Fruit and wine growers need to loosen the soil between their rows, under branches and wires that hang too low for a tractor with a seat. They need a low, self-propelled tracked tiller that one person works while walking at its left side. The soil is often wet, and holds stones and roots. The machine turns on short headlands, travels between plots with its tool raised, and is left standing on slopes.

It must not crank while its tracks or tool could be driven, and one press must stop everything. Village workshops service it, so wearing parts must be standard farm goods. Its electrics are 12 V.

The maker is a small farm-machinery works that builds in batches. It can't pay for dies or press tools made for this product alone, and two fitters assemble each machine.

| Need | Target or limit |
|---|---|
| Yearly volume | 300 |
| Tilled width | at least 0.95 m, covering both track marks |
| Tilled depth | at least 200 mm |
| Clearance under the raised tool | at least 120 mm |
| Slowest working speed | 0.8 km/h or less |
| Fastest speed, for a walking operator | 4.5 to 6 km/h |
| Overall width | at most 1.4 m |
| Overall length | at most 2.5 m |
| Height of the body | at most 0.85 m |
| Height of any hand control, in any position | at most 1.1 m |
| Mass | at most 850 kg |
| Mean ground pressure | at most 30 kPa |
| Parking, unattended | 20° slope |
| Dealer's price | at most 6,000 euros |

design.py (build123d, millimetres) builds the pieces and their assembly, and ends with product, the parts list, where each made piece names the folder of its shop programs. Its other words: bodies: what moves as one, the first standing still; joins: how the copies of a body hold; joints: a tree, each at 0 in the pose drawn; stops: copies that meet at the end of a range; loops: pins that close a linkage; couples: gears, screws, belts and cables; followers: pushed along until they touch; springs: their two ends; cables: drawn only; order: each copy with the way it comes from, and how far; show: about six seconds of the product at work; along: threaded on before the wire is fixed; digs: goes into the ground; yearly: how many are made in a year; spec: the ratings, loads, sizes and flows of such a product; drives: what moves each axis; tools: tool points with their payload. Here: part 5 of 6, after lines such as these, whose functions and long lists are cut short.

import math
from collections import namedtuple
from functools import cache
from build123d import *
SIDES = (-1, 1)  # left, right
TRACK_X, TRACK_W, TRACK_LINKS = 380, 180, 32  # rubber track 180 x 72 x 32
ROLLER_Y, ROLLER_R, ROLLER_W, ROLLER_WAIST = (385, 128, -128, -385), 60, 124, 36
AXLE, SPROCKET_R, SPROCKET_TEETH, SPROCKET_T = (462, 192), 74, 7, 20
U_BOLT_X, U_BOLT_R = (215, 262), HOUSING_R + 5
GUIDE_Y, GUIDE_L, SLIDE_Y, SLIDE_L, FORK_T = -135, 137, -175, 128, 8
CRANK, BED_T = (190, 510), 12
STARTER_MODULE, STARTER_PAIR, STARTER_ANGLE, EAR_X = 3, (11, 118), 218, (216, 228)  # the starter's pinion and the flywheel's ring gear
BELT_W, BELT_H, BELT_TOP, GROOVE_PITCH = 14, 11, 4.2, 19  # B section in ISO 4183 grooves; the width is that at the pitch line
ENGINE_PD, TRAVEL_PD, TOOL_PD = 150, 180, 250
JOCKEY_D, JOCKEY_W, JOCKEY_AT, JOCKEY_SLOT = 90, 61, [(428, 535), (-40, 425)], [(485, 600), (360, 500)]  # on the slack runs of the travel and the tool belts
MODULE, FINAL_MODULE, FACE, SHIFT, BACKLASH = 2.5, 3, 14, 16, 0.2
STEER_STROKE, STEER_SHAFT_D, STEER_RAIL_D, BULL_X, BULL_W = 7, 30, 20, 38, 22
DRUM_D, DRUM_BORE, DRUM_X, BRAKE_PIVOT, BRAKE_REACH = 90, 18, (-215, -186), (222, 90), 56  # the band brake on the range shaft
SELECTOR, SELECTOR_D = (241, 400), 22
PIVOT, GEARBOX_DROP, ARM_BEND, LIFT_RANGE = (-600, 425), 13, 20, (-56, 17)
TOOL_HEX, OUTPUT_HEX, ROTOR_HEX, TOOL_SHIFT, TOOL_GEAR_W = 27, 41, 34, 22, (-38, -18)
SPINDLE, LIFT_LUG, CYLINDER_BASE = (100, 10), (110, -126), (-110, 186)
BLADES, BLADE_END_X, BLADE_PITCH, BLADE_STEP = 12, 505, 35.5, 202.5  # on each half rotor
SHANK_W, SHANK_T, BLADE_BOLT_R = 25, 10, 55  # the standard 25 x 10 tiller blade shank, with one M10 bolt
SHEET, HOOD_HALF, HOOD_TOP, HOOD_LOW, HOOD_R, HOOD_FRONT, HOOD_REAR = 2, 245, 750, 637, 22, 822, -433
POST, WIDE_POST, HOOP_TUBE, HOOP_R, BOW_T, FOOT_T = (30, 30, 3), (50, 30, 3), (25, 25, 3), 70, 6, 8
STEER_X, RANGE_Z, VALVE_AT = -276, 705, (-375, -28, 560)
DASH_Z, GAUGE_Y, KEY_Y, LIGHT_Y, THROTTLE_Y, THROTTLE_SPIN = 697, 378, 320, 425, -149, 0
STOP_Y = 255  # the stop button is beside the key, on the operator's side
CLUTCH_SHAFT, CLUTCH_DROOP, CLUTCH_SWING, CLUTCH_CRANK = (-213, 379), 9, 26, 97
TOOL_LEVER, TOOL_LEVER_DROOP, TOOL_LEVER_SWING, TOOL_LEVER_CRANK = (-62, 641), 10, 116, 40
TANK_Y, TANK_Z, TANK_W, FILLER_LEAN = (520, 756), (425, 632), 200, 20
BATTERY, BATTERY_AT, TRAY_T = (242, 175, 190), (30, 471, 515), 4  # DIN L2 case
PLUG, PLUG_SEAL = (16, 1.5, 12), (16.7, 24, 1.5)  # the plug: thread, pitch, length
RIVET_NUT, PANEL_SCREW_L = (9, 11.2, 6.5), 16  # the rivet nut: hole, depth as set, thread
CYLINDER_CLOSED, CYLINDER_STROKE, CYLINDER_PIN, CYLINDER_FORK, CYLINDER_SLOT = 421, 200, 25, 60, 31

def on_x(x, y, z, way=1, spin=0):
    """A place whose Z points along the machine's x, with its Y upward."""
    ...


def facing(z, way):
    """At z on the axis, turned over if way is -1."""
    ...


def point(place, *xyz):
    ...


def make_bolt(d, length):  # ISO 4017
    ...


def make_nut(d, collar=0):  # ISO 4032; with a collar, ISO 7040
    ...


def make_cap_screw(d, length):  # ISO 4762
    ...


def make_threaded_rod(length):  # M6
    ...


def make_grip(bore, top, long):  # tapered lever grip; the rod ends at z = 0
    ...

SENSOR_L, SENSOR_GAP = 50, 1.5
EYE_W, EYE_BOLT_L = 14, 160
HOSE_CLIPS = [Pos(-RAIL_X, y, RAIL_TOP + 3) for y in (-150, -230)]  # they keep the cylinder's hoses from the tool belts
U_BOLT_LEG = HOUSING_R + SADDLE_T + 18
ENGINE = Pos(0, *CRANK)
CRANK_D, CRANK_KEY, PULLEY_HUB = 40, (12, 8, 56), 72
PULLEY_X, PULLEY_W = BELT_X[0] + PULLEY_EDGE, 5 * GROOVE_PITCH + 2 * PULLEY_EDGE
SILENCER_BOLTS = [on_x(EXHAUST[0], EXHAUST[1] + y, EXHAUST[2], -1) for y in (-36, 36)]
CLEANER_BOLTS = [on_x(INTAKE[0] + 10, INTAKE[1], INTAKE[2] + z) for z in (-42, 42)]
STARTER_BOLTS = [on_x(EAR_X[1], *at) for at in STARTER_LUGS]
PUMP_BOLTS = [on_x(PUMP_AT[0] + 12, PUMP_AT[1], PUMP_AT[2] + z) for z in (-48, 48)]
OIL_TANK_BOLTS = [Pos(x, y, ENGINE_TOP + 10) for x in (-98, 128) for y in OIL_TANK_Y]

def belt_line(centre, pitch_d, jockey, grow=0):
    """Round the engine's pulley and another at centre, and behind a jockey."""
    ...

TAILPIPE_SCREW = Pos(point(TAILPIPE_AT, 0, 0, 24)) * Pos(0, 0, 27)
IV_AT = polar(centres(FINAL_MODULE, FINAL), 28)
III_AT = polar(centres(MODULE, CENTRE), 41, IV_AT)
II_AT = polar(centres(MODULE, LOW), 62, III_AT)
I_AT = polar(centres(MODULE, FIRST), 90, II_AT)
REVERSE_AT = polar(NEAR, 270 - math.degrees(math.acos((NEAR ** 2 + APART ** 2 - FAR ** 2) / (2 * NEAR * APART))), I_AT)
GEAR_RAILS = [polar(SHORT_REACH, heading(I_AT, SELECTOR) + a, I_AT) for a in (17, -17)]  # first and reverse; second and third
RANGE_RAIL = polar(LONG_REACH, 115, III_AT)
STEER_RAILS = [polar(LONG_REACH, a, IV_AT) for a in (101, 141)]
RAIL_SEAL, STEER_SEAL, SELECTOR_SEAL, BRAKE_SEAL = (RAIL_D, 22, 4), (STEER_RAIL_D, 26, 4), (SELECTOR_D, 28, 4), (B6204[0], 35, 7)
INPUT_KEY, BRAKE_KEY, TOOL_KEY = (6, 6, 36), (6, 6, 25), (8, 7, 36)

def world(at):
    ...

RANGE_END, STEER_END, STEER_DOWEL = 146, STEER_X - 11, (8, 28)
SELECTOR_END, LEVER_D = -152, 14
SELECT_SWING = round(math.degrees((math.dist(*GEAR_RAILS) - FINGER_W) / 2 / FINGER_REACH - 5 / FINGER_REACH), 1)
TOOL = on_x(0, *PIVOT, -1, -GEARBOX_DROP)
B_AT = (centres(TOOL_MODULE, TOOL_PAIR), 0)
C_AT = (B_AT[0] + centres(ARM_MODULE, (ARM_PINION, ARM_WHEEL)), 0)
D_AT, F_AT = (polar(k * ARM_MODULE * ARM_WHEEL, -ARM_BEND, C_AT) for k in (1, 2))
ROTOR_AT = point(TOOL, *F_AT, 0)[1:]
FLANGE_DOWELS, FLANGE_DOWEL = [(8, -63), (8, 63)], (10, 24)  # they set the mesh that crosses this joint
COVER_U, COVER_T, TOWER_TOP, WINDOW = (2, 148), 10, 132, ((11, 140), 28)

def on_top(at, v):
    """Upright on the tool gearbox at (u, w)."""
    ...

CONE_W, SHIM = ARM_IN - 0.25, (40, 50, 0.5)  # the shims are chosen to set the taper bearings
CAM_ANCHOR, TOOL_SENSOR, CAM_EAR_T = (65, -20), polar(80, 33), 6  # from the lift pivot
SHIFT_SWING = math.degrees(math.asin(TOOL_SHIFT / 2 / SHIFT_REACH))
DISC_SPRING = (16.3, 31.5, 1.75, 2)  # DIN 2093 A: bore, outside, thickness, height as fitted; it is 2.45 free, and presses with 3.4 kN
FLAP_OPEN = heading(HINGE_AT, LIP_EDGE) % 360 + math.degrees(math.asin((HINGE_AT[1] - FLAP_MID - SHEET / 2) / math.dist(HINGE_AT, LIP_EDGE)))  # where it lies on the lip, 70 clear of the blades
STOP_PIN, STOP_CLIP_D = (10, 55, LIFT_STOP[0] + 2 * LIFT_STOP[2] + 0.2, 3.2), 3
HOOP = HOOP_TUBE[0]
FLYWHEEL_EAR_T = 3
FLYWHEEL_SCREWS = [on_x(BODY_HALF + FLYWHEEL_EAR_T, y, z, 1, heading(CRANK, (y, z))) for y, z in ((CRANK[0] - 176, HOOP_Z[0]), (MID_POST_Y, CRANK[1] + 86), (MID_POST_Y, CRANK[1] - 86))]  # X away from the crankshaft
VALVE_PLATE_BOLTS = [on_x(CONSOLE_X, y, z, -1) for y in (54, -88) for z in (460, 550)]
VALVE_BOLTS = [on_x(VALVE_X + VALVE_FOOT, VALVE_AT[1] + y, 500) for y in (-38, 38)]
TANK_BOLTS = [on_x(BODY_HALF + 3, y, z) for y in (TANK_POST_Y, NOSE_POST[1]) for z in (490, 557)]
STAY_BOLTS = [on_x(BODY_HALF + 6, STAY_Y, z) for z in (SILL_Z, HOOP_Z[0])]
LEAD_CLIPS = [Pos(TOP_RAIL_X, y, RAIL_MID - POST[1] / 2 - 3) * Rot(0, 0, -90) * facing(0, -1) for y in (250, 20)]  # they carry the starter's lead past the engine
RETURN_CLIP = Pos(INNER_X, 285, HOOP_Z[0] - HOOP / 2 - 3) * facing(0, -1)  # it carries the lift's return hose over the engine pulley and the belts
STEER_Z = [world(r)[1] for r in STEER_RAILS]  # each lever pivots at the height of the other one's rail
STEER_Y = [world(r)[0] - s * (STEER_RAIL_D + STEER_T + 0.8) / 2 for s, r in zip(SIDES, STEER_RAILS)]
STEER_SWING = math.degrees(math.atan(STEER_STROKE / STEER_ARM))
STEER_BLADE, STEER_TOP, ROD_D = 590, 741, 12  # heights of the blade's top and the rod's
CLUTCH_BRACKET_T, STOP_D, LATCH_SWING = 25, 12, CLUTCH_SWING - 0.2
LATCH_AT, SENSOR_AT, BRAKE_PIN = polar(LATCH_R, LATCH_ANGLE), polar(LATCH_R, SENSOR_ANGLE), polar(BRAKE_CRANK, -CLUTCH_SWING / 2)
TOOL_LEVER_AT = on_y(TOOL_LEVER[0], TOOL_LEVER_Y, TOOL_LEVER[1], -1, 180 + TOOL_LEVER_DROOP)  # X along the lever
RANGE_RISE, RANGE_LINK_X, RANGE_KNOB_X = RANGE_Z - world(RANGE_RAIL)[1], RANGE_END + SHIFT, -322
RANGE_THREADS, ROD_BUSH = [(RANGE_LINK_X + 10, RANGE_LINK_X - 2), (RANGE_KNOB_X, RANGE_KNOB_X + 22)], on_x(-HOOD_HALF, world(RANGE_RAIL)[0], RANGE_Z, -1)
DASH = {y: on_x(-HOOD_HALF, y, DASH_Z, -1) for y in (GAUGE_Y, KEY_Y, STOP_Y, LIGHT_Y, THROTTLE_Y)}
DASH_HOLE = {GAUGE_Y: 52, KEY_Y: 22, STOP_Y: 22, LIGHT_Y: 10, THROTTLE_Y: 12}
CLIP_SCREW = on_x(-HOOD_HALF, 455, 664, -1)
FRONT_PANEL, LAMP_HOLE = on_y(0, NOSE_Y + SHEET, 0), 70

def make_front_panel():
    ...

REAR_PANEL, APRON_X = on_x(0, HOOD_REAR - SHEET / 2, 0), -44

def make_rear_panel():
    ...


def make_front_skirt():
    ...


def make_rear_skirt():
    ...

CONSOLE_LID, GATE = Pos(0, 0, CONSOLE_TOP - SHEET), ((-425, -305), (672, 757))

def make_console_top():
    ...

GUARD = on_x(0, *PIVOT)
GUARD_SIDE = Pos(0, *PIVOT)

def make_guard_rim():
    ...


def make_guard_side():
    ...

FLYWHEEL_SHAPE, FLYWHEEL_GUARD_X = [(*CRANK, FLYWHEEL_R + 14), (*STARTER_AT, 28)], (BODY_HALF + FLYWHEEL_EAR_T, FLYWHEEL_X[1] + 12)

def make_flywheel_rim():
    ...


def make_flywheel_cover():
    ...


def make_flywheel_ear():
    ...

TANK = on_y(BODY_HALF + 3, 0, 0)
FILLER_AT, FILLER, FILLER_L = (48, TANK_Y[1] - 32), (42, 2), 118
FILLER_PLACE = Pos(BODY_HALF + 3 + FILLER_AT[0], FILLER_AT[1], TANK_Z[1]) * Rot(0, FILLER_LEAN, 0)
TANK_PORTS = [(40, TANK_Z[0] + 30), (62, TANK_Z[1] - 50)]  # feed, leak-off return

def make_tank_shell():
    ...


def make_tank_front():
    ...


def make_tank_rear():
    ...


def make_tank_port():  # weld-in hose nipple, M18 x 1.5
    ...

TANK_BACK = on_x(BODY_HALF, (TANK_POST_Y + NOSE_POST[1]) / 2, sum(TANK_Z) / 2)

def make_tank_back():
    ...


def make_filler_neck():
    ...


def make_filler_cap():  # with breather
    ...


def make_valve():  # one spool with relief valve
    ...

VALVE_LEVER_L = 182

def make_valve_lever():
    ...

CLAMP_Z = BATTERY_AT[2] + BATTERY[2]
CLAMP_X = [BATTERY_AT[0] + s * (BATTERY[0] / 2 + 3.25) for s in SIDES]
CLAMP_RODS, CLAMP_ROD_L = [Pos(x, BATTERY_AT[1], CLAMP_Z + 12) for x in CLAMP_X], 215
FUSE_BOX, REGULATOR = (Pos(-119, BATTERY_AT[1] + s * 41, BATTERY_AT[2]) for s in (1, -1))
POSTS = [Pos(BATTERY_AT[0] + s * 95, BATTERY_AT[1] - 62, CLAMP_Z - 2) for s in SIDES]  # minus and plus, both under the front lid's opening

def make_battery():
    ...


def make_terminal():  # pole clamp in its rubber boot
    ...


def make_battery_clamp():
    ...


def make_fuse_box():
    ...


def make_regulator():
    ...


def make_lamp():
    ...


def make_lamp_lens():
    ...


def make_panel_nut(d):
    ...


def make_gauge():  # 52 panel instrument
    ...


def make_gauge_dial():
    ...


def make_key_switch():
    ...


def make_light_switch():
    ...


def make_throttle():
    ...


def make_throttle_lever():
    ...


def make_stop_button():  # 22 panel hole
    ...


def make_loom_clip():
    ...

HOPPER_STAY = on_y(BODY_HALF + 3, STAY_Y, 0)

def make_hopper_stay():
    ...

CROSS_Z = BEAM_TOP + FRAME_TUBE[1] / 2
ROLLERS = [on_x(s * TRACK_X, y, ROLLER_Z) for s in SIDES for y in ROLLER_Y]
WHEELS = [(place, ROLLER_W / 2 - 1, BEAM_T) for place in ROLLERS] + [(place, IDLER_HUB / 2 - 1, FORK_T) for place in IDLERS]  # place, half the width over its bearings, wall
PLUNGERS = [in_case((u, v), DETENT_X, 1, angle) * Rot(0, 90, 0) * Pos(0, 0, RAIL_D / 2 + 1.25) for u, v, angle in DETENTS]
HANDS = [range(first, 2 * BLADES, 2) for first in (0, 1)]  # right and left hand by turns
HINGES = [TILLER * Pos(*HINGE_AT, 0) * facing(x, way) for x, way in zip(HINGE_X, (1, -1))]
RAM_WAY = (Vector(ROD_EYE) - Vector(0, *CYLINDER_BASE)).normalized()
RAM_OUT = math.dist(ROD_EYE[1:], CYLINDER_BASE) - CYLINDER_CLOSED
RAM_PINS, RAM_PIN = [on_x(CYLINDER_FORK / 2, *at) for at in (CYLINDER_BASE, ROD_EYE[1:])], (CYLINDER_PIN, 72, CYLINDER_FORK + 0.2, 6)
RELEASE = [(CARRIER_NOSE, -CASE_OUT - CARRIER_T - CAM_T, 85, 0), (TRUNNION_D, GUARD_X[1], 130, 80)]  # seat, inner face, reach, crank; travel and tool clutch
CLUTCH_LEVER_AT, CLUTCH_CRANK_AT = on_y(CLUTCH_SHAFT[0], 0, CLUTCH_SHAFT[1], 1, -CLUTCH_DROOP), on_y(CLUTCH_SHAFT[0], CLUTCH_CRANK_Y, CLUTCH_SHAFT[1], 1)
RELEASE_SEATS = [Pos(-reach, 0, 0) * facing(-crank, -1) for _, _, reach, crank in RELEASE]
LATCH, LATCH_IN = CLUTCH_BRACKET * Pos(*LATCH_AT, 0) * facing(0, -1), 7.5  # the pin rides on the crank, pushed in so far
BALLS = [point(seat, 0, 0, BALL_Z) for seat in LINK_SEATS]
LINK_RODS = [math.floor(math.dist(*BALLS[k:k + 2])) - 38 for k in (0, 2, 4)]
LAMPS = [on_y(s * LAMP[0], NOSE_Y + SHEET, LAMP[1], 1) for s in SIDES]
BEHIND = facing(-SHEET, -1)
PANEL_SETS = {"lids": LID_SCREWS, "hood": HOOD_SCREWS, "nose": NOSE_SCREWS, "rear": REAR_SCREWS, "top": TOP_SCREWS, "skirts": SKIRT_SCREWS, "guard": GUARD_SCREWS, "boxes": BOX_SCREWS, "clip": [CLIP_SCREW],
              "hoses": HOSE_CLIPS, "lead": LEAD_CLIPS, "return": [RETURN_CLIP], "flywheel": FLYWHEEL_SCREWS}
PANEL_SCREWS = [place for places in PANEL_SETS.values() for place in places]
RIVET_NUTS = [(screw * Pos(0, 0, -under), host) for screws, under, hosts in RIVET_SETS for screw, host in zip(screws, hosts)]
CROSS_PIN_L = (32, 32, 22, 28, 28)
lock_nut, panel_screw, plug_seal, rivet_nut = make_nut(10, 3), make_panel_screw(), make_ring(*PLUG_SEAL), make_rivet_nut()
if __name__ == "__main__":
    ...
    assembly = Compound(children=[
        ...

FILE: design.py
        FRONT_PANEL * make_front_panel(),  # Front panel-1
        REAR_PANEL * make_rear_panel(),  # Rear panel-1
        make_front_skirt(),  # Front skirt-1
        make_rear_skirt(),  # Rear skirt-1
        CONSOLE_LID * make_console_top(),  # Console top-1
        GUARD * make_guard_rim(),  # Guard rim-1
        GUARD_SIDE * make_guard_side(),  # Guard side-1
        make_flywheel_rim(),  # Flywheel rim-1
        on_x(FLYWHEEL_GUARD_X[1] - SHEET, 0, 0) * make_flywheel_cover(),  # Flywheel cover-1
        *[place * Pos(0, 0, -FLYWHEEL_EAR_T) * make_flywheel_ear() for place in FLYWHEEL_SCREWS],  # Flywheel ear
        *[place * panel_screw for place in PANEL_SCREWS],  # Panel screw
        *[place * rivet_nut for place, _ in RIVET_NUTS],  # Rivet nut
        *[place * make_bolt(8, 10) for place in VALVE_PLATE_BOLTS],  # Skirt bolt
        HOPPER_STAY * make_hopper_stay(),  # Hopper stay-1
        *[place * make_bolt(8, 45) for place in STAY_BOLTS],  # Hopper stay bolt
        *[place * facing(-6 - HOOP, -1) * make_nut(8, 2.4) for place in STAY_BOLTS],  # Hopper stay nut
        # fuel tank and lift valve
        TANK * make_tank_shell(),  # Tank shell-1
        TANK * Pos(0, 0, -TANK_Y[1]) * make_tank_front(),  # Tank front-1
        TANK * Pos(0, 0, -TANK_Y[0] - SHEET) * make_tank_rear(),  # Tank rear-1
        *[TANK * Pos(*p, -TANK_Y[0] - SHEET) * make_tank_port() for p in TANK_PORTS],  # Tank port
        TANK_BACK * make_tank_back(),  # Tank back-1
        FILLER_PLACE * make_filler_neck(),  # Filler neck-1
        FILLER_PLACE * Pos(0, 0, FILLER_L) * make_filler_cap(),  # Filler cap-1
        *[place * make_bolt(8, 45) for place in TANK_BOLTS],  # Tank bolt
        *[place * facing(-3 - POST[0], -1) * make_nut(8, 2.4) for place in TANK_BOLTS],  # Tank nut
        Pos(VALVE_AT) * make_valve(),  # Lift valve-1
        Pos(VALVE_AT) * make_valve_lever(),  # Valve lever-1
        Pos(VALVE_AT) * Pos(0, 0, VALVE_LEVER_L) * make_grip(8, 22, 34),  # Valve grip-1
        *[place * make_cap_screw(8, 20) for place in VALVE_BOLTS],  # Valve screw
        # electrics
        Pos(BATTERY_AT) * make_battery(),  # Battery-1
        POSTS[0] * make_terminal(),  # Minus terminal-1
        POSTS[1] * make_terminal(),  # Plus terminal-1
        Pos(*BATTERY_AT[:2], CLAMP_Z) * make_battery_clamp(),  # Battery clamp-1
        *[place * make_threaded_rod(CLAMP_ROD_L) for place in CLAMP_RODS],  # Clamp rod
        *[Pos(x, BATTERY_AT[1], 0) * facing(z, way) * make_nut(6, 1.8) for z, way in ((CLAMP_Z + 4, 1), (BATTERY_AT[2] - TRAY_T, -1)) for x in CLAMP_X],  # Clamp nut
        FUSE_BOX * make_fuse_box(),  # Fuse box-1
        REGULATOR * make_regulator(),  # Regulator-1
        *[place * make_lamp() for place in LAMPS],  # Headlamp
        *[place * make_lamp_lens() for place in LAMPS],  # Headlamp lens
        *[place * BEHIND * make_panel_nut(LAMP_HOLE) for place in LAMPS],  # Headlamp nut
        DASH[GAUGE_Y] * make_gauge(),  # Ammeter-1
        DASH[GAUGE_Y] * make_gauge_dial(),  # Ammeter dial-1
        DASH[GAUGE_Y] * BEHIND * make_panel_nut(DASH_HOLE[GAUGE_Y]),  # Ammeter nut-1
        DASH[KEY_Y] * make_key_switch(),  # Key switch-1
        DASH[LIGHT_Y] * make_light_switch(),  # Light switch-1
        DASH[LIGHT_Y] * BEHIND * make_panel_nut(DASH_HOLE[LIGHT_Y]),  # Light switch nut-1
        DASH[THROTTLE_Y] * make_throttle(),  # Throttle-1
        DASH[THROTTLE_Y] * Rot(0, 0, THROTTLE_SPIN) * make_throttle_lever(),  # Throttle lever-1
        DASH[THROTTLE_Y] * BEHIND * make_panel_nut(DASH_HOLE[THROTTLE_Y]),  # Throttle nut-1
        DASH[STOP_Y] * make_stop_button(),  # Stop button-1
        *[DASH[y] * BEHIND * make_panel_nut(22) for y in (KEY_Y, STOP_Y)],  # Switch nut
        *[place * make_loom_clip() for place in (CLIP_SCREW * BEHIND, *(screw * Pos(0, 0, -3) for screw in (*HOSE_CLIPS, *LEAD_CLIPS, RETURN_CLIP)))],  # Loom clip
        CLIP_SCREW * BEHIND * Pos(0, 0, 3) * make_nut(6),  # Clip nut-1
    ])


# ================================================================ the product
GREEN, BLACK, BLUE, BLADE_RED, GRIP_RED, ZINC, BRIGHT, DARK = "#12a537 paint", "#141414 paint", "#1450c8 paint", "#4a1414 paint", "#d8202a plastic", "zinc steel", "steel", "blackened steel"
S235, S355, DC01, IRON, C45, GEAR_STEEL, SHAFT_STEEL = "mild steel S235", "structural steel S355", "steel DC01", "cast iron", "steel C45", "case-hardening steel 16MnCr5", "alloy steel 42CrMo4"
UP, DOWN, LEFT, RIGHT, FRONT, REAR = [0, 0, 1], [0, 0, -1], [-1, 0, 0], [1, 0, 0], [0, 1, 0], [0, -1, 0]
SIDE_NAMES, SIDE_WAYS, COARSE = ("left", "right"), (LEFT, RIGHT), {6: 1, 8: 1.25, 10: 1.5, 12: 1.75, 16: 2}


def made(material, finish, names):
    return {name: {"folder": name.lower().replace(" ", "_"), "material": material, "finish": finish} for name in names.split(", ")}


def standard(size, names, finish=ZINC):
    return {name: {"bought": size, "finish": finish} for name in names.split(", ")}


def unit(name, finish=BRIGHT, material="steel", grams=None, threads=(), **more):
    return {"bought": name, "finish": finish, "material": material, **({"grams": grams} if grams else {}), **({"threads": list(threads)} if threads else {}), **more}


def thread(male, d, z0, z1, place=Location(), pitch=None):
    return {"male": male, "d": d, "pitch": pitch or COARSE[d], "from": point(place, 0, 0, z0), "to": point(place, 0, 0, z1)}


def panel_part(name, finish, material, grams, d, long):
    return unit(name, finish, material, grams, [thread(True, d, 0, -long, pitch=1)])


def panel_nut(d):
    return unit(f"panel nut M{d} x 1", ZINC, threads=[thread(False, d, 0, 5, pitch=1)])


def c(name, *numbers):
    """Copies of a piece."""
    return [f"{name}-{k}" for k in numbers or (1,)]


def n(name, count, start=0):
    return c(name, *range(start + 1, start + count + 1))


def one(names):
    return [name if name[-1].isdigit() else f"{name}-1" for name in names.split(", ")]


def bearing(kind, *numbers):
    return c(f"{kind} bearing inner", *numbers) + c(f"{kind} bearing outer", *numbers)


def join(how, first, others):
    return [[one(first)[0], other, how] for other in (one(others) if isinstance(others, str) else others)]


def put(way, copies, travel=None):
    return {"put": one(copies) if isinstance(copies, str) else copies, **({"from": way, "travel": travel or 400} if way else {})}


def led(copies, *moves):
    return {"put": one(copies) if isinstance(copies, str) else copies, "path": [list(m) for m in moves]}


def group(name, *steps):
    return {"group": name, "steps": list(steps)}


def axis_of(place, *xyz):
    return list(Vector(point(place, *(xyz or (0, 0, 1)))) - place.position)


def screwed(name, places, start=0, travel=60):
    """A step for each way that these screws point."""
    ways = {}
    for k, place in enumerate(places):
        ways.setdefault(tuple(round(v, 4) + 0 for v in axis_of(place)), []).append(f"{name}-{start + k + 1}")
    return [put(list(way), copies, travel) for way, copies in ways.items()]


def panel_screws(key):
    return screwed("Panel screw", PANEL_SETS[key], PANEL_SCREWS.index(PANEL_SETS[key][0]), 30)


def hinge(name, at, on="frame", axis=LEFT, **more):
    return {"name": name, "type": "hinge", "on": on, "moves": name, "at": list(at) if len(at) == 3 else [0, *at], "axis": axis, **more}


def slide(name, at, ends, on="frame", axis=RIGHT, **more):
    return {**hinge(name, at, on, axis, range=list(ends), **more), "type": "slide"}


def mesh(follows, drive, pair, between):
    return {"follows": follows, "drive": drive, "ratio": -pair[0] / pair[1], "between": one(between)}


def pushed(joint, between):
    return {"joint": joint, "between": one(between), "pushed": True}


def tapped_for(screws, start, end, place=Location()):
    return [thread(False, 8, -start, -end, place.inverse() * s) for s in screws]


DIESEL = "diesel engine, horizontal single cylinder, water hopper, 20.6 kW at 2200 rpm, 89 Nm, ring gear, 12 V 200 W alternator, fuel lift pump and stop solenoid"
RAM = "hydraulic cylinder 50/30 x 200, fork ends for 25 mm pins, 180 bar"
TRAVEL_CLUTCH, TOOL_CLUTCH = (f"clutch pulley 3 x B, {d} pitch diameter, dry twin disc, {torque} Nm, with ball-ramp release and thrust bearing" for d, torque in ((TRAVEL_PD, 150), (TOOL_PD, 200)))
VALVE, PLUNGER, ROD_END = "hand spool valve P40, one spool, spring centred, relief at 140 bar", "sprung ball detent M8 x 16, standard spring, 15 to 30 N", "female rod end M6, right-hand, bore 6, 6.8 kN"
HEADLAMP, AMMETER, THROTTLE, BULLET_HINGE = "headlamp 92, 12 V 35 W", "ammeter 52, 30-0-30 A", "friction hand throttle for a Bowden cable", "weld-on barrel hinge 12 x 60"
TAPER, B6206_NAME, SEALED_6204 = "tapered roller bearing 30208, 40 x 80 x 19.75", "ball bearing 6206, 30 x 62 x 16", "sealed ball bearing 6204 2RS, 20 x 47 x 14"
NJ204_NAME, NJ205_NAME = "cylindrical roller bearing NJ204 E, 20 x 47 x 14", "cylindrical roller bearing NJ205 E, 25 x 52 x 15"
BAND_BRAKE = f"band brake {DRUM_D}, lined, bore {DRUM_BORE}, 50 Nm, lever with return and overtravel springs"
JOCKEY, INDEX_PLUNGER = f"flat idler pulley {JOCKEY_D} x {JOCKEY_W} on a tapped M12 stub, with two sealed bearings", "index plunger M16x1.5, pin 8, travel 8, no rest position"


def v_belt(centre, pitch_d, jockey):
    inside = belt_line(centre, pitch_d, jockey, BELT_TOP - BELT_H).length
    return unit(f"cogged V-belt BX, 17 x 11, inside length {round(inside, -1):.0f}", "black rubber", "rubber", flexible=True)


def link_thread(k):
    return thread(False, 6, 0, -10 if RELEASE[k][3] else -8, RELEASE_SEATS[k])


def seal(size):
    return unit(f"rotary shaft seal {size}, type AS, nbr", "black rubber", "rubber")


def parallel_key(key):
    return unit("feather key {} x {} x {}, round ends, DIN 6885".format(*key))


def grooved_pin(d, long):
    """Its raised grooves grip a drilled hole; it is drawn plain."""
    return unit(f"grooved pin ISO 8740 {d} x {long}, steel")


def grip(bore, finish="black rubber"):
    return unit(f"push-on lever grip for {bore} mm rod", finish, "rubber")


PIECES = {
    **made(S235, BLACK, "Cross tube, Tube cap, Track beam, Left rail, Right rail, Engine bed, Axle saddle, Saddle gusset, Gearbox stay, Pivot lug, Tie tube, Tensioner guide, Tensioner plate, Tensioner slide, "
           "Tensioner plug, Fork base, Fork cheek, Sprocket hub, Left steering lever, Right steering lever, Steering rod, Clutch crank, Tool clutch plate, Tool cover, Foot pad, Shift tower, Shift hub, "
           "Arm flange, Arm rim, Arm plate, Battery clamp, Hopper stay, Jockey bracket, Link boss, Stop seat"),
    **made(S355, BLACK, "Cylinder lug, Pivot plate, Clutch lever, Tool clutch lever, Range link, Rotor tube, Rotor hub, Blade socket, Share lug, Share leg, Lift stop"),
    **made("wear steel 450 HB", BLACK, "Share point, Sprocket"),
    **made("phosphor bronze", "bronze", "Brake cone"),
    **made(IRON, BLACK, "Roller, Idler, Left case, Right case, Tool case, Engine pulley"),
    **made("ductile iron", BLACK, "Axle housing, Left trunnion"),
    **made(C45, BLACK, "Input carrier, Right trunnion, Bearing cap, Output cap"),
    **made(C45, DARK, "Roller axle, Idler axle, Input sleeve, Tool sleeve, Brake ring, Idler spacer, Idler sleeve, Idler collar, Selector shaft, Selector finger"),
    **made(S355, DARK, "Gear rail, Range rail, Rail collar, Steering rail, First fork, Short fork, Long fork, Steering fork, Shift spindle, Shift crank"),
    **made(SHAFT_STEEL, BRIGHT, "Input shaft, Countershaft, Range shaft, Steering shaft, Half axle, Tool shaft, Tool layshaft, Output shaft, Idler pin, Gate pin"),
    **made(GEAR_STEEL, BRIGHT, "First pinion, Low pinion, Speed cluster, Reverse wheel, First wheel, Second wheel, Third wheel, Reverse idler, Range cluster, Output pinion, Centre wheel, Steering pinion, Bull gear, "
           "Tool pinion, Tool wheel, Arm driver, Arm idler, Output wheel, Reverse pin"),
    **made(S235, DARK, "End washer"),
    **made(S235, ZINC, "Dirt shield, Gear lever, Range rod, Rail cap, Jockey spacer"),
    **made(S355, ZINC, "Tool gear lever"),
    **made("stainless steel 304", "stainless steel", "Tailpipe"),
    **made("spring steel", DARK, "Dog spring"),
    **made(S235, GREEN, "Body foot, Left mid post, Right mid post, Left rear post, Right rear post, Left nose post, Right nose post, Tank post, Console post, Brow bar, Nose bar, Top rail, Inner rail, Side rail, "
           "Left sill, Right sill, Upper hoop, Lower hoop, Rear bow, Valve plate, Battery tray, Steering bracket, Clutch bracket, Jockey plate, Tiller hood, Tiller cheek, Tiller rib, Flywheel ear"),
    **made(DC01, GREEN, "Hood, Front lid, Rear lid, Front panel, Rear panel, Front skirt, Rear skirt, Console top, Guard rim, Guard side, Flap, Flywheel rim, Flywheel cover"),
    **made(DC01, BLUE, "Tank shell, Tank front, Tank rear"),
    **made(S235, BLUE, "Tank back, Filler neck"),
    **standard("ISO4017 M6x10", "Tailpipe screw"), **standard("ISO4017 M8x10", "Skirt bolt"), **standard("ISO4017 M8x45", "Tank bolt, Hopper stay bolt"), **standard("ISO7040 M8", "Tank nut, Hopper stay nut"),
    **standard("ISO4017 M8x16", "Travel clutch bolt, Brake screw, Drum bolt"), **standard("ISO4017 M8x20", "Range bolt, Cap bolt, Cover bolt", DARK),
    **standard("ISO4017 M12x40", "Share bolt", DARK), **standard("ISO4017 M12x55", "Jockey bolt"), **standard("ISO7040 M12", "Draw nut, Share nut"), **standard("ISO4762 M10x16", "Cam screw", DARK),
    **standard("ISO4035 M10", "Knob nut"), **standard("ISO4035 M12x1", "Start switch nut"), "Spring seat": unit("hardened thrust washer AS2542, 25 x 42 x 1"), **standard("ISO2338 {}x{}".format(*FLANGE_DOWEL), "Flange dowel", BRIGHT),
    **standard("ISO4017 M10x16", "Rib bolt", DARK), **standard("ISO4017 M10x20", "Tool clutch bolt, Foot bolt"), **standard("ISO4017 M10x25", "Wheel bolt, End bolt", DARK),
    **standard("ISO4017 M10x35", "Blade bolt", DARK), **standard("ISO4017 M10x70", "Cross bolt", DARK), **standard("ISO4017 M12x30", "Stay bolt, Pivot bolt, Flange bolt", DARK),
    **standard("ISO4017 M14x50", "Engine bolt"), **standard("ISO4017 M16x80", "Tensioner bolt", DARK),
    **dict.fromkeys(("Case plug", "Oil plug"), unit("collared oil plug M{} x {} x {}, DIN 910".format(*PLUG), DARK, threads=[thread(True, PLUG[0], 0, -PLUG[2], pitch=PLUG[1])])),
    **standard("ISO4762 M6x22", "Link screw"), **standard("ISO4762 M8x16", "Output cap screw", DARK), **standard("ISO4762 M8x20", "Valve screw"), **standard("ISO4762 M8x25", "Case screw, Unit screw, Carrier bolt", DARK),
    **standard("ISO4762 M10x30", "Housing screw", DARK), **standard(f"ISO7045 M6x{PANEL_SCREW_L}", "Panel screw"),
    "Rivet nut": unit("blind rivet nut M6, reduced head, steel", ZINC, threads=[thread(False, 6, RIVET_NUT[2] - RIVET_NUT[1], -RIVET_NUT[1])]),
    **standard("ISO4032 M6", "Link nut, Jam nut, Clip nut"), **standard("ISO7040 M6", "Clamp nut"), **standard("ISO4032 M8", "Shoulder nut"), **standard("ISO4032 M14", "Engine nut"), **standard("ISO4032 M16", "Tensioner nut", DARK), **standard("ISO7040 M10", "U-bolt nut, Cross nut, Blade nut", DARK),
    **standard("ISO7089 M10", "Lever washer, Steering washer, Foot washer"), **standard("ISO7089 M12", "Pivot washer"), **standard("ISO7089 M14", "Engine washer"),
    "Disc spring": unit("conical spring washer {1} x {0} x {2}, DIN 2093 A, as fitted".format(*DISC_SPRING), DARK, "spring steel"),
    **{name: grooved_pin(5, long) for name, long in zip(("Pinion pin", "Finger pin", "Gear lever pin", "Crank pin", "Hub pin"), CROSS_PIN_L)},

    **standard("ISO2338 8x20", "Case dowel", BRIGHT), "Steering dowel": grooved_pin(*STEER_DOWEL), **standard(f"ISO2338 {STOP_D}x60", "Clutch stop", DARK), **standard("ISO2338 10x20", "Lever stop", BRIGHT),
    **standard("ISO2338 12x32", "Shift pin", BRIGHT), **standard(f"ROD M6x{LINK_RODS[0]}", "Travel link"), **standard(f"ROD M6x{LINK_RODS[1]}", "Tool link"),
    **standard(f"ROD M6x{LINK_RODS[2]}", "Brake link"), **standard(f"ROD M6x{CLAMP_ROD_L}", "Clamp rod"),
    **standard("BEARING 6204", "Case bearing inner, Case bearing outer", BRIGHT),
    **dict.fromkeys(("Tool bearing inner", "Steering bearing inner"), unit(NJ205_NAME, grams=45)), **dict.fromkeys(("Tool bearing outer", "Steering bearing outer"), unit(NJ205_NAME, grams=95)),
    "Input bearing inner": unit(NJ204_NAME, grams=35), "Input bearing outer": unit(NJ204_NAME, grams=75), "Needle bearing": unit("drawn cup needle bearing HK2016, 20 x 26 x 16", grams=18),
    "Bearing shim": unit("shim ring {} x {} x {}, steel, DIN 988".format(*SHIM)),
    "Wheel bearing inner": unit(SEALED_6204, grams=38), "Wheel bearing outer": unit(SEALED_6204, grams=68),
    "Axle bearing inner": unit(B6206_NAME, grams=75), "Axle bearing outer": unit(B6206_NAME, grams=125), "Taper cup": unit(TAPER, grams=139), "Taper cone": unit(TAPER, grams=281),
    "Input seal": seal("25 x 40 x 7"), "Axle seal": seal("45 x 62 x 8"), "Tool seal": seal("30 x 47 x 7"), "Rotor seal": seal("40 x 55 x 7"), "Brake seal": seal("20 x 35 x 7"),
    **{name: unit("rod wiper seal {} x {} x {}, double lip, nbr".format(*size), "black rubber", "rubber") for name, size in (("Rail seal", RAIL_SEAL), ("Steering seal", STEER_SEAL), ("Selector seal", SELECTOR_SEAL))},
    **dict.fromkeys(("Case plug seal", "Oil plug seal"), unit("bonded seal M16, {} x {} x {}, nitrile, 400 bar".format(*PLUG_SEAL), ZINC)),
    "Input key": parallel_key(INPUT_KEY), "Pulley key": parallel_key(CRANK_KEY), "Tool key": parallel_key(TOOL_KEY), "Brake key": parallel_key(BRAKE_KEY),
    **dict.fromkeys(("Travel clutch washer", "Drum washer"), unit("thick hardened washer DIN 6340 M8, 23 x 4, zinc steel", ZINC)), "Tool clutch washer": unit("thick hardened washer DIN 6340 M10, 28 x 4, zinc steel", ZINC),
    "Cylinder pin": unit(f"headed cylinder pin {CYLINDER_PIN} x {RAM_PIN[1]} with a cross hole, zinc-plated", ZINC), "Cylinder keeper": grooved_pin(RAM_PIN[3], 40),
    "Stop pin": unit(f"headed clevis pin {STOP_PIN[0]} x {STOP_PIN[1]} with a cross hole, zinc-plated", ZINC), "Stop clip": unit(f"spring cotter {STOP_CLIP_D} for a {STOP_PIN[0]} mm pin, zinc-plated", ZINC, "spring steel"),
    **dict.fromkeys(("Shoulder screw", "Steering screw"), unit("shoulder screw ISO7379 10 x 12, M8", DARK, threads=[thread(True, 8, 0, -13)])),
    "U-bolt": unit("U-bolt M10 for 76 tube, zinc-plated", ZINC, threads=[thread(True, 10, -U_BOLT_LEG, 40 - U_BOLT_LEG, Pos(0, s * U_BOLT_R) * Rot(0, 90, 0)) for s in SIDES]),
    "Pivot bush": unit("wrapped bronze bush 70 x 75 x 15", "bronze", "phosphor bronze"), "Rod bush": unit("slit clip bush 10 x 12 x 7 for 2 mm sheet, flange 18, plastic", "black plastic", "acetal (POM)"),
    "Detent": unit(PLUNGER, DARK, threads=[thread(True, 8, 0.25, 15.25)]), "Detent ball": unit(PLUNGER),
    "Rod end": unit(ROD_END, ZINC, grams=19.6, threads=[thread(False, 6, -30, -18)]), "Rod end ball": unit(ROD_END, grams=5.4),
    "Hinge pin": unit(BULLET_HINGE, GREEN, grams=31.8), "Hinge socket": unit(BULLET_HINGE, GREEN, grams=18.6),
    "Track": unit(f"rubber track {TRACK_W} x 72 x {TRACK_LINKS}, steel cords and forged cores", "black rubber", "rubber", 21000),
    "Travel belt": v_belt(world(I_AT), TRAVEL_PD, JOCKEY_AT[0]), "Tool belt": v_belt(PIVOT, TOOL_PD, JOCKEY_AT[1]),
    "Jockey pulley": unit(JOCKEY, ZINC, grams=750), "Jockey stub": unit(JOCKEY, grams=230, threads=[thread(False, 12, 0, 30)]),
    "Draw bolt": unit(f"eye bolt DIN 444 LB M12 x {EYE_BOLT_L}", ZINC, threads=[thread(True, 12, -18, -EYE_BOLT_L, Rot(-90, 0, 0))]),
    **{name: unit(f"rotary tiller blade, {hand} hand, forged 65Mn, hardened, {SHANK_W} x {SHANK_T} shank", BLADE_RED, "spring steel") for name, hand in (("Blade", "right"), ("Mirrored blade", "left"))},
    "Engine": unit(DIESEL, BLACK, IRON, 142000, tapped_for(SILENCER_BOLTS + CLEANER_BOLTS + OIL_TANK_BOLTS, 10, 30, ENGINE) + tapped_for(PUMP_BOLTS, 12, 30, ENGINE)),
    "Crankshaft": unit(DIESEL, BLACK, IRON, 52000, [thread(False, 10, PULLEY_HUB - PULLEY_X - 1, PULLEY_HUB - PULLEY_X - 29)]),
    "Silencer": unit("silencer for a 1.3 litre single-cylinder diesel", BLACK, grams=3500, threads=[thread(False, 6, -6, -10, TAILPIPE_SCREW)]),
    "Air cleaner": unit("oil-bath air cleaner with pre-cleaner", BLACK, grams=3000),
    "Starter motor": unit(f"starter motor 12 V 2.2 kW with solenoid, {STARTER_PAIR[0]} teeth of module {STARTER_MODULE}", BLACK, grams=5500, threads=tapped_for(STARTER_BOLTS, 12, 26)),
    "Oil tank": unit("hydraulic oil tank 4 l with filler breather and strainer, M18 x 1.5 ports", BLACK, grams=2600), "Oil pump": unit("gear pump 6 cm3, 160 bar, driven from the timing gears", "aluminium", "aluminium", 2100),
    "Travel clutch": unit(TRAVEL_CLUTCH, BLACK, IRON, 8000), "Travel release arm": unit(TRAVEL_CLUTCH, BLACK, threads=[link_thread(0)]), "Travel cam plate": unit(TRAVEL_CLUTCH, BLACK),
    "Tool clutch": unit(TOOL_CLUTCH, BLACK, IRON, 14500), "Tool release arm": unit(TOOL_CLUTCH, BLACK, threads=[link_thread(1)]),
    "Tool cam plate": unit(TOOL_CLUTCH, BLACK, threads=[thread(False, 12, 0, -CAM_EAR_T, Pos(*TOOL_SENSOR), 1)]),
    "Brake band": unit(BAND_BRAKE, BLACK, grams=700), "Brake drum": unit(BAND_BRAKE, DARK, grams=850), "Brake lever": unit(BAND_BRAKE, BLACK, grams=90, threads=[thread(False, 6, 0, 8, Pos(-BRAKE_REACH, 0))]),
    "Latch body": unit(INDEX_PLUNGER, DARK, grams=35, threads=[thread(True, 16, -1, -26, pitch=1.5)]), "Latch pin": unit(INDEX_PLUNGER, "black plastic", grams=35),
    "Start switch": unit("inductive proximity switch M12 x 1, 2 mm, PNP normally open, 8 to 32 V, 200 mA", "chrome", "brass", 30, [thread(True, 12, 1, SENSOR_L, pitch=1)]),
    "Cylinder barrel": unit(RAM, BLACK, grams=3912), "Cylinder rod": unit(RAM, "chrome", grams=2791),
    "Lift valve": unit(VALVE, BLACK, IRON, 2600), "Valve lever": unit(VALVE, ZINC, grams=100),
    "Tank port": unit("weld-in hose nipple M18 x 1.5", BLUE), "Filler cap": unit("push-on filler cap with breather, for 42 tube, nbr", "#1450c8 rubber", "rubber"),
    **dict.fromkeys(("Breather", "Case breather"), unit("gearbox breather M10", DARK, threads=[thread(True, 10, 0, -10)])),
    "Gear grip": grip(LEVER_D, GRIP_RED), "Valve grip": grip(8, GRIP_RED), "Steering grip": grip(ROD_D), "Clutch grip": grip(LEVER_D), "Tool clutch grip": grip(ROD_D), "Tool gear grip": grip(LEVER_D),
    "Range knob": unit("black ball handle 32, M10", "black plastic", "bakelite", threads=[thread(False, 10, -13, 2)]),
    "Battery": unit("lead-acid battery 12 V 60 Ah 540 A, DIN L2", "black plastic", "PP", 15000),
    "Minus terminal": unit("battery pole clamp in a rubber boot", "black rubber", "brass", 90), "Plus terminal": unit("battery pole clamp with a 40 A fuse for its branch, in a rubber boot", "red rubber", "brass", 120),
    "Fuse box": unit("fuse and relay box 12 V, 3 blade fuses and a 40 A starter relay", "black plastic", "PA6", 120), "Regulator": unit("rectifier regulator 12 V 20 A", "aluminium", "aluminium", 200),
    "Headlamp": panel_part(HEADLAMP, "chrome", "steel", 260, LAMP_HOLE, 16), "Headlamp lens": unit(HEADLAMP, "clear", "glass", 90), "Headlamp nut": panel_nut(LAMP_HOLE),
    "Ammeter": panel_part(AMMETER, BLACK, "steel", 110, DASH_HOLE[GAUGE_Y], 30), "Ammeter dial": unit(AMMETER, "black plastic", "ABS", 6), "Ammeter nut": panel_nut(DASH_HOLE[GAUGE_Y]),
    "Key switch": panel_part("key switch 12 V 30 A, off, run and start", "chrome", "zinc", 90, 22, 16), "Switch nut": panel_nut(22),
    "Stop button": panel_part("mushroom emergency stop for a 22 hole, 1 NC, 12 V 10 A", "red plastic", "PA6", 60, 22, 16),
    "Light switch": panel_part("pull switch 12 V 10 A", "chrome", "zinc", 30, DASH_HOLE[LIGHT_Y], 14), "Light switch nut": panel_nut(DASH_HOLE[LIGHT_Y]),
    "Throttle": panel_part(THROTTLE, "black plastic", "zinc", 110, DASH_HOLE[THROTTLE_Y], 14), "Throttle lever": unit(THROTTLE, "black plastic", "PA6", 40), "Throttle nut": panel_nut(DASH_HOLE[THROTTLE_Y]),
    "Loom clip": unit("loom clip 16", "black plastic", "PA6"),
}
PIECES["Range rod"]["threads"] = [thread(True, 10, *ends) for ends in RANGE_THREADS]
PIECES["Clutch bracket"]["threads"] = [thread(False, d, 0, CLUTCH_BRACKET_T, Pos(*at), pitch) for d, pitch, at in ((16, 1.5, LATCH_AT), (12, 1, SENSOR_AT))]
PIECES["Tensioner plate"]["threads"] = [thread(False, 16, 0, 12)]
PIECES["Range link"]["threads"] = [thread(False, 10, 0, 10, Pos(0, RANGE_RISE))]

WHEEL_NAMES = [f"{side} roller {k + 1}" for side in SIDE_NAMES for k in range(len(ROLLER_Y))] + [f"{side} idler" for side in SIDE_NAMES]
WHEEL_COPIES = list(zip(n("Roller", len(ROLLERS)) + n("Idler", 2), n("Roller axle", len(ROLLERS)) + n("Idler axle", 2)))
BLADE_COPIES = {k: f"{name}-{j + 1}" for name, hand in zip(("Blade", "Mirrored blade"), HANDS) for j, k in enumerate(hand)}

BODIES = {
    "frame": n("Cross tube", 2),
    **{name: [wheel, *n("Wheel bearing outer", 2, 2 * k)] for k, (name, (wheel, _)) in enumerate(zip(WHEEL_NAMES, WHEEL_COPIES))},
    **{f"{side} take-up": [*(f"{p}-{k + 1}" for p in ("Tensioner slide", "Tensioner plug", "Fork base", "Idler axle")), *n("Fork cheek", 2, 2 * k),
                           *(copy for p in ("Wheel bearing inner", "Dirt shield", "Wheel bolt") for copy in n(p, 2, 16 + 2 * k))] for k, side in enumerate(SIDE_NAMES)},
    **{f"{side} adjuster": c("Tensioner bolt", k) + c("Tensioner nut", k) for k, side in enumerate(SIDE_NAMES, 1)},
    "engine": one("Crankshaft, Engine pulley, Pulley key, End washer-5, End bolt-5"),
    "travel input": one("Input shaft, Input sleeve, Input key, Travel clutch, Travel clutch washer, Travel clutch bolt, Input bearing inner, Case bearing inner-3"),
    "travel jockey": c("Jockey pulley", 1), "tool jockey": c("Jockey pulley", 2),
    "first pinion": one("First pinion"), "speed cluster": one("Speed cluster"), "range cluster": one("Range cluster"), "reverse idler": one("Reverse idler") + n("Needle bearing", 2),
    "countershaft": one("Countershaft, Reverse wheel, First wheel, Second wheel, Third wheel, Low pinion") + c("Case bearing inner", 1, 4),
    "range shaft": one("Range shaft, Output pinion, Pinion pin, Brake key, Brake drum, Drum washer, Drum bolt") + c("Case bearing inner", 2, 5),
    "steering shaft": one("Steering shaft, Centre wheel") + n("Steering bearing inner", 2) + n("Spring seat", 2) + n("Dog spring", 2),
    **{f"{side} dog": c("Steering pinion", k + 1) + c("Brake cone", k + 1) for k, side in enumerate(SIDE_NAMES)},
    **{f"{side} track": [*(f"{p}-{k + 1}" for p in ("Half axle", "Bull gear", "Sprocket hub", "Sprocket")), *(copy for p in ("Axle bearing inner", "End washer", "End bolt") for copy in n(p, 2, 2 * k))] for k, side in enumerate(SIDE_NAMES)},
    **{f"{side} steering rail": [f"{p}-{k + 1}" for p in ("Steering rail", "Steering fork", "Steering dowel")] for k, side in enumerate(SIDE_NAMES)},
    **{f"{side} steering": one(f"{side.title()} steering lever, Steering rod-{k + 1}, Steering grip-{k + 1}") for k, side in enumerate(SIDE_NAMES)},
    "first rail": one("Gear rail, First fork") + n("Rail collar", 2), "second rail": one("Gear rail-2, Short fork") + n("Rail collar", 2, 2),
    "range": one("Range rail, Long fork, Range link, Range bolt, Range rod, Range knob, Knob nut") + n("Rail collar", 2, 4),
    "gear lever": one("Selector shaft, Selector finger, Finger pin, Gear lever, Gear lever pin, Gear grip"),
    **{f"detent {k + 1}": c("Detent ball", k + 1) for k in range(3)},
    "main clutch": one("Clutch lever, Clutch crank, Crank pin, Clutch grip, Link nut, Link screw, Rod end ball, Link nut-5, Link screw-5, Rod end ball-5"), "latch": one("Latch pin"),
    "brake link": one("Brake link, Rod end-5, Rod end-6, Jam nut-5, Jam nut-6"), "brake": one("Brake lever, Link nut-6, Link screw-6, Rod end ball-6"),
    "travel link": one("Travel link, Rod end, Rod end-2, Jam nut, Jam nut-2"), "travel release": one("Travel release arm, Link nut-2, Link screw-2, Rod end ball-2"),
    "tool clutch": one("Tool clutch plate, Tool clutch lever, Tool clutch grip, Link boss, Link nut-3, Link screw-3, Rod end ball-3"),
    "tool link": one("Tool link, Rod end-3, Rod end-4, Jam nut-3, Jam nut-4"), "tool release": one("Tool release arm, Link nut-4, Link screw-4, Rod end ball-4"),
    "lift": one("Tool case, Left trunnion, Right trunnion, Tool seal, Tool cover, Breather, Shift tower, Disc spring, Arm flange, Arm rim, Tiller hood, Cylinder pin-2, Cylinder keeper-2, Share lug, Share leg, Share point")
    + [copy for p in ("Bearing cap", "Arm plate", "Idler pin", "Output cap", "Taper cup", "Rotor seal", "Tiller cheek", "Tiller rib", "Idler spacer", "Idler sleeve", "Idler collar", "Flange dowel", "Share bolt", "Share nut") for copy in n(p, 2)]
    + n("Cap bolt", 16) + n("Cover bolt", 4) + n("Flange bolt", 5)
    + n("Tool bearing outer", 4) + n("Tool bearing inner", 4, 4) + n("End washer", 2, 5) + n("End bolt", 2, 5) + n("Output cap screw", 12) + n("Rib bolt", 4) + n("Hinge pin", 2)
    + n("Oil plug", 3) + n("Oil plug seal", 3),
    "cylinder": one("Cylinder barrel"), "ram": one("Cylinder rod"),
    "tool input": one("Tool shaft, Tool sleeve, Tool key, Tool clutch, Tool clutch washer, Tool clutch bolt") + n("Tool bearing inner", 2),
    "tool pinion": one("Tool pinion"), "tool layshaft": one("Tool layshaft, Tool wheel, Arm driver") + n("Tool bearing inner", 2, 2),
    "upper idler gear": c("Arm idler", 1) + n("Tool bearing outer", 2, 4), "lower idler gear": c("Arm idler", 2) + n("Tool bearing outer", 2, 6),
    "tool gear": one("Shift spindle, Shift crank, Shift pin, Shift hub, Hub pin, Tool gear lever, Tool gear grip"),
    "rotor": one("Output shaft, Output wheel") + [copy for p in ("Bearing shim", "Taper cone", "Rotor hub", "Rotor tube", "Cross bolt", "Cross nut") for copy in n(p, 2)]
    + [copy for p in ("Blade socket", "Blade bolt", "Blade nut") for copy in n(p, 2 * BLADES)] + list(BLADE_COPIES.values()),
    "flap": one("Flap") + n("Hinge socket", 2), "lift valve": one("Valve lever, Valve grip"), "throttle": one("Throttle lever"),
}

# Screws that turn or shake, and have no lock nut, go in with thread locker; the oil cases' flanges, covers, caps and tapped through holes are closed with liquid sealant. Neither is listed
JOINS = [
    *(j for tube_ in n("Cross tube", 2) for j in join("weld", tube_, "Track beam, Track beam-2, Left rail, Right rail")),
    *join("weld", "Cross tube", "Tube cap, Tube cap-3, Saddle gusset, Saddle gusset-2"), *join("weld", "Cross tube-2", "Tube cap-2, Tube cap-4, Cylinder lug"),
    *(j for k, rail in enumerate(("Left rail", "Right rail"), 1) for j in [
        *join("weld", rail, f"Engine bed, Axle saddle-{k}, Pivot lug-{k}, Foot pad-{k}"), *join("weld", f"Axle saddle-{k}", f"Saddle gusset-{k}, Gearbox stay-{k}"), *join("weld", "Tie tube", f"Pivot lug-{k}"),
        *join("weld", f"Tensioner guide-{k}", f"Track beam-{k}, Tensioner plate-{k}"), *join("weld", f"Tensioner slide-{k}", f"Tensioner plug-{k}, Fork base-{k}"), *join("weld", f"Fork base-{k}", n("Fork cheek", 2, 2 * k - 2)),
        *join("weld", f"Sprocket hub-{k}", f"Sprocket-{k}"), *join("weld", f"Steering rail-{k}", f"Steering fork-{k}"), *join("press", f"Steering rail-{k}", f"Steering dowel-{k}"),
        *join("weld", f"{SIDE_NAMES[k - 1].title()} steering lever", f"Steering rod-{k}"), *join("press", f"Steering rod-{k}", f"Steering grip-{k}"), *join("weld", "Left sill", f"Steering bracket-{k}"),
        *join("press", f"Axle housing-{k}", [f"Axle seal-{k}", *n("Axle bearing outer", 2, 2 * k - 2)]), *join("press", f"Pivot plate-{k}", f"Pivot bush-{k}"), *join("press", f"Bearing cap-{k}", f"Tool bearing outer-{2 + k}"), *join("press", f"Output cap-{k}", f"Rotor seal-{k}, Taper cup-{k}"),
        *join("weld", f"Arm plate-{k}", "Arm rim, Arm flange"), *join("weld", f"Rotor tube-{k}", [f"Rotor hub-{k}", *n("Blade socket", BLADES, BLADES * (k - 1))]),
        *join("weld", "Tiller hood", f"Tiller cheek-{k}, Tiller rib-{k}"), *join("weld", f"Top rail-{k}", "Brow bar, Rear bow"), *join("weld", "Tank rear", f"Tank port-{k}"), *join("weld", "Clutch bracket", f"Clutch stop-{k}"),
        *join("press", f"Cylinder pin-{k}", f"Cylinder keeper-{k}"), *join("press", "Left case", f"Case dowel-{k}"), *join("press", f"{SIDE_NAMES[k - 1].title()} case", f"Brake ring-{k}"),
        *join("press", f"Brake ring-{k}", f"Steering bearing outer-{k}"), *join("press", "Steering shaft", f"Steering bearing inner-{k}"),
        *join("press", "Reverse idler", f"Needle bearing-{k}"), *join("press", "Tool case", f"Flange dowel-{k}")]),
    *join("press", "Left trunnion", "Tool bearing outer"), *join("press", "Right trunnion", "Tool bearing outer-2"), *(j for k in (1, 2) for j in join("press", f"Arm idler-{k}", n("Tool bearing outer", 2, 2 + 2 * k))),
    *join("press", "Left case", "Reverse pin, Gate pin"), *join("press", "Input carrier", "Input seal, Input bearing outer"), *join("press", "Left trunnion", "Tool seal"), *join("press", "Steering shaft", "Centre wheel"),
    *join("press", "Left case", n("Steering seal", 2) + n("Rail cap", 3) + one("Selector seal, Brake seal")), *join("press", "Right case", n("Steering seal", 2, 2) + n("Rail cap", 2, 3) + one("Selector seal-2, Rail seal")),
    *join("weld", "Left rail", "Jockey bracket"), *join("weld", "Right rail", "Stop seat"), *join("weld", "Left mid post", "Jockey plate"), *join("weld", "Arm rim", "Share lug"), *join("weld", "Share leg", "Share point"),
    *join("snap", "Hood", "Rod bush"), *join("snap", "Stop pin", "Stop clip"), *join("clamp", "Battery", "Minus terminal, Plus terminal"),
    *(j for k, (wheel, _) in enumerate(WHEEL_COPIES) for j in join("press", wheel, n("Wheel bearing outer", 2, 2 * k))),
    *(j for k, (_, host) in enumerate(RIVET_NUTS, 1) for j in join("crimp", host, f"Rivet nut-{k}")),  # upset behind the wall with a rivet-nut tool
    *join("press", "Pinion pin", "Range shaft"), *join("press", "Finger pin", "Selector shaft"), *join("press", "Gear lever pin", "Gear lever"), *join("press", "Crank pin", "Clutch lever"), *join("press", "Hub pin", "Shift spindle"),
    *join("weld", "Gear rail", "First fork"), *join("weld", "Gear rail-2", "Short fork"), *join("weld", "Range rail", "Long fork"),
    *(j for k, rail in enumerate(("Gear rail", "Gear rail-2", "Range rail")) for j in join("weld", rail, n("Rail collar", 2, 2 * k))),
    *join("weld", "Tool clutch plate", "Tool clutch lever, Link boss"), *join("weld", "Rear bow", "Lever stop"), *join("weld", "Tool cover", "Shift tower"), *join("weld", "Shift crank", "Shift spindle"), *join("weld", "Shift crank", "Shift pin"),
    *join("weld", "Shift hub", "Tool gear lever"), *join("weld", "Arm rim", "Arm flange"), *join("weld", "Tiller hood", n("Hinge pin", 2)), *join("weld", "Flap", n("Hinge socket", 2)),
    *(j for name in ("Gear", "Clutch", "Tool clutch", "Tool gear", "Valve") for j in join("press", f"{name} lever", f"{name} grip")),
    *(j for k, post in enumerate(("Left mid post", "Right mid post", "Left rear post", "Right rear post"), 1) for j in join("weld", f"Body foot-{k}", post)),
    *join("weld", "Left nose post", "Brow bar, Nose bar, Left sill, Upper hoop, Lower hoop, Clutch bracket"), *join("weld", "Right nose post", "Brow bar, Nose bar, Right sill, Side rail"),
    *join("weld", "Left mid post", "Left sill, Inner rail"), *join("weld", "Right mid post", "Right sill, Side rail, Battery tray"), *join("weld", "Tank post", "Right sill, Side rail, Battery tray"),
    *join("weld", "Left rear post", "Rear bow, Upper hoop"), *join("weld", "Right rear post", "Rear bow, Side rail"), *join("weld", "Upper hoop", "Inner rail, Console post, Valve plate"), *join("weld", "Lower hoop", "Console post, Valve plate"),
    *join("weld", "Guard side", "Guard rim"), *join("weld", "Flywheel rim", c("Flywheel cover") + n("Flywheel ear", 3)), *join("weld", "Tank shell", "Tank front, Tank rear, Tank back, Filler neck"), *join("weld", "Tank back", "Tank front, Tank rear"), *join("press", "Filler neck", "Filler cap"),
]

TAKE_UP = GUIDE_Y - SLIDE_Y - 10  # slack, to fit a track; the bolt has 20 more the other way, for a track that has stretched, which the range leaves out
TAKE_UP_TURNS = 360 * TAKE_UP / COARSE[16]
JOINTS = [
    hinge("engine", CRANK), hinge("travel input", world(I_AT)), hinge("countershaft", world(II_AT)), hinge("reverse idler", world(REVERSE_AT)), hinge("range shaft", world(III_AT)), hinge("steering shaft", world(IV_AT)),
    hinge("travel jockey", JOCKEY_AT[0]), hinge("tool jockey", JOCKEY_AT[1]),
    *(hinge(f"{side} track", (s * TRACK_X, *AXLE)) for s, side in zip(SIDES, SIDE_NAMES)),
    *({**hinge(f"{side} adjuster", (s * TRACK_X, GUIDE_Y, CROSS_Z), axis=FRONT, range=[0, TAKE_UP_TURNS], pitch=COARSE[16], holds_by=c("Tensioner nut", k) + c("Tensioner plate", k)), "type": "screw"}
      for k, (s, side) in enumerate(zip(SIDES, SIDE_NAMES), 1)),
    *(slide(f"{side} take-up", (s * TRACK_X, GUIDE_Y, CROSS_Z), (0, TAKE_UP), axis=FRONT, after={f"{side} adjuster": TAKE_UP_TURNS}, holds_by="load") for s, side in zip(SIDES, SIDE_NAMES)),
    *(hinge(name, tuple(place.position), name.replace("idler", "take-up") if "idler" in name else "frame") for name, (place, _, _) in zip(WHEEL_NAMES, WHEELS)),
    {**hinge("gear lever", world(SELECTOR), axis=RIGHT), "type": "turn-slide", "range": {"slide": [-2 * SHIFT, 0], "turn": [0, 2 * SELECT_SWING]}, "holds_by": one("Detent ball, Gear rail")},  # it turns in neutral only, at -SHIFT; the two ranges stand side by side
    slide("first rail", world(GEAR_RAILS[0]), (-2 * SHIFT, 0), holds_by=one("Detent ball, Gear rail")),
    slide("second rail", world(GEAR_RAILS[1]), (-SHIFT, SHIFT), holds_by=one("Detent ball-2, Gear rail-2")),
    slide("range", world(RANGE_RAIL), (-2 * SHIFT, 0), holds_by=one("Detent ball-3, Range rail")),
    slide("first pinion", world(I_AT), (-2 * SHIFT, 0), "travel input"), slide("speed cluster", world(I_AT), (-SHIFT, SHIFT), "travel input"), slide("range cluster", world(III_AT), (-2 * SHIFT, 0), "range shaft"),
    *(slide(f"detent {k + 1}", tuple(place.position), (0, 1.5), axis=axis_of(place)) for k, place in enumerate(PLUNGERS)),
    *(hinge(f"{side} steering", (STEER_X, y, z), axis=REAR, range=[0, round(STEER_SWING - 0.05, 1)], holds_by="hand") for side, y, z in zip(SIDE_NAMES, STEER_Y, STEER_Z[::-1])),
    *(slide(f"{side} steering rail", world(at), (0, STEER_STROKE), axis=way) for side, at, way in zip(SIDE_NAMES, STEER_RAILS, SIDE_WAYS)),
    *(slide(f"{side} dog", world(IV_AT), (0, STEER_STROKE), "steering shaft", way) for side, way in zip(SIDE_NAMES, SIDE_WAYS)),
    # Both clutches stay open by themselves: the main lever on its latch, with the band brake on, and the tool lever past dead centre
    hinge("main clutch", tuple(CLUTCH_CRANK_AT.position), axis=FRONT, range=[0, CLUTCH_SWING], holds_by=one("Latch pin, Clutch crank")),
    slide("latch", tuple(LATCH.position), (-LATCH_IN, 0.5), axis=FRONT), hinge("travel release", world(I_AT), range=[0, 32]), hinge("brake", world(BRAKE_PIVOT), axis=RIGHT, range=[0, 20]),
    hinge("tool clutch", tuple(TOOL_LEVER_AT.position), axis=FRONT, range=[0, TOOL_LEVER_SWING], holds_by=one("Tool clutch plate, Lever stop")), hinge("tool release", PIVOT, axis=RIGHT, range=[0, 23]),
    *({**hinge(name, BALLS[2 * k], on, FRONT, range=[-swing, swing]), "type": "ball"}
      for k, (name, on, swing) in enumerate((("travel link", "main clutch", 35), ("tool link", "tool clutch", 130), ("brake link", "main clutch", 35)))),
    hinge("lift", PIVOT, range=list(LIFT_RANGE)), hinge("cylinder", CYLINDER_BASE, range=[-20, 20]), slide("ram", CYLINDER_BASE, (-RAM_OUT, CYLINDER_STROKE - RAM_OUT), "cylinder", list(RAM_WAY)),
    hinge("tool input", PIVOT, "lift"), hinge("tool layshaft", point(TOOL, *B_AT, 0), "lift"), hinge("upper idler gear", point(TOOL, *C_AT, 0), "lift"), hinge("lower idler gear", point(TOOL, *D_AT, 0), "lift"), hinge("rotor", ROTOR_AT, "lift"),
    hinge("tool gear", point(on_top(SPINDLE, TOWER_TOP), 0, 0, 0), "lift", axis_of(on_top(SPINDLE, 0)), range=[0, round(2 * SHIFT_SWING, 1)], holds_by=one("Disc spring, Shift hub")),
    slide("tool pinion", PIVOT, (0, TOOL_SHIFT), "tool input", LEFT),
    hinge("flap", tuple(HINGES[1].position), "lift", RIGHT, range=[0, round(FLAP_OPEN, 1)], holds_by="hand"),
    hinge("lift valve", VALVE_AT, axis=FRONT, range=[-15, 15], holds_by=one("Lift valve, Valve lever")),
    hinge("throttle", tuple(DASH[THROTTLE_Y].position), range=[0, 90], holds_by=one("Throttle, Throttle lever")),
]
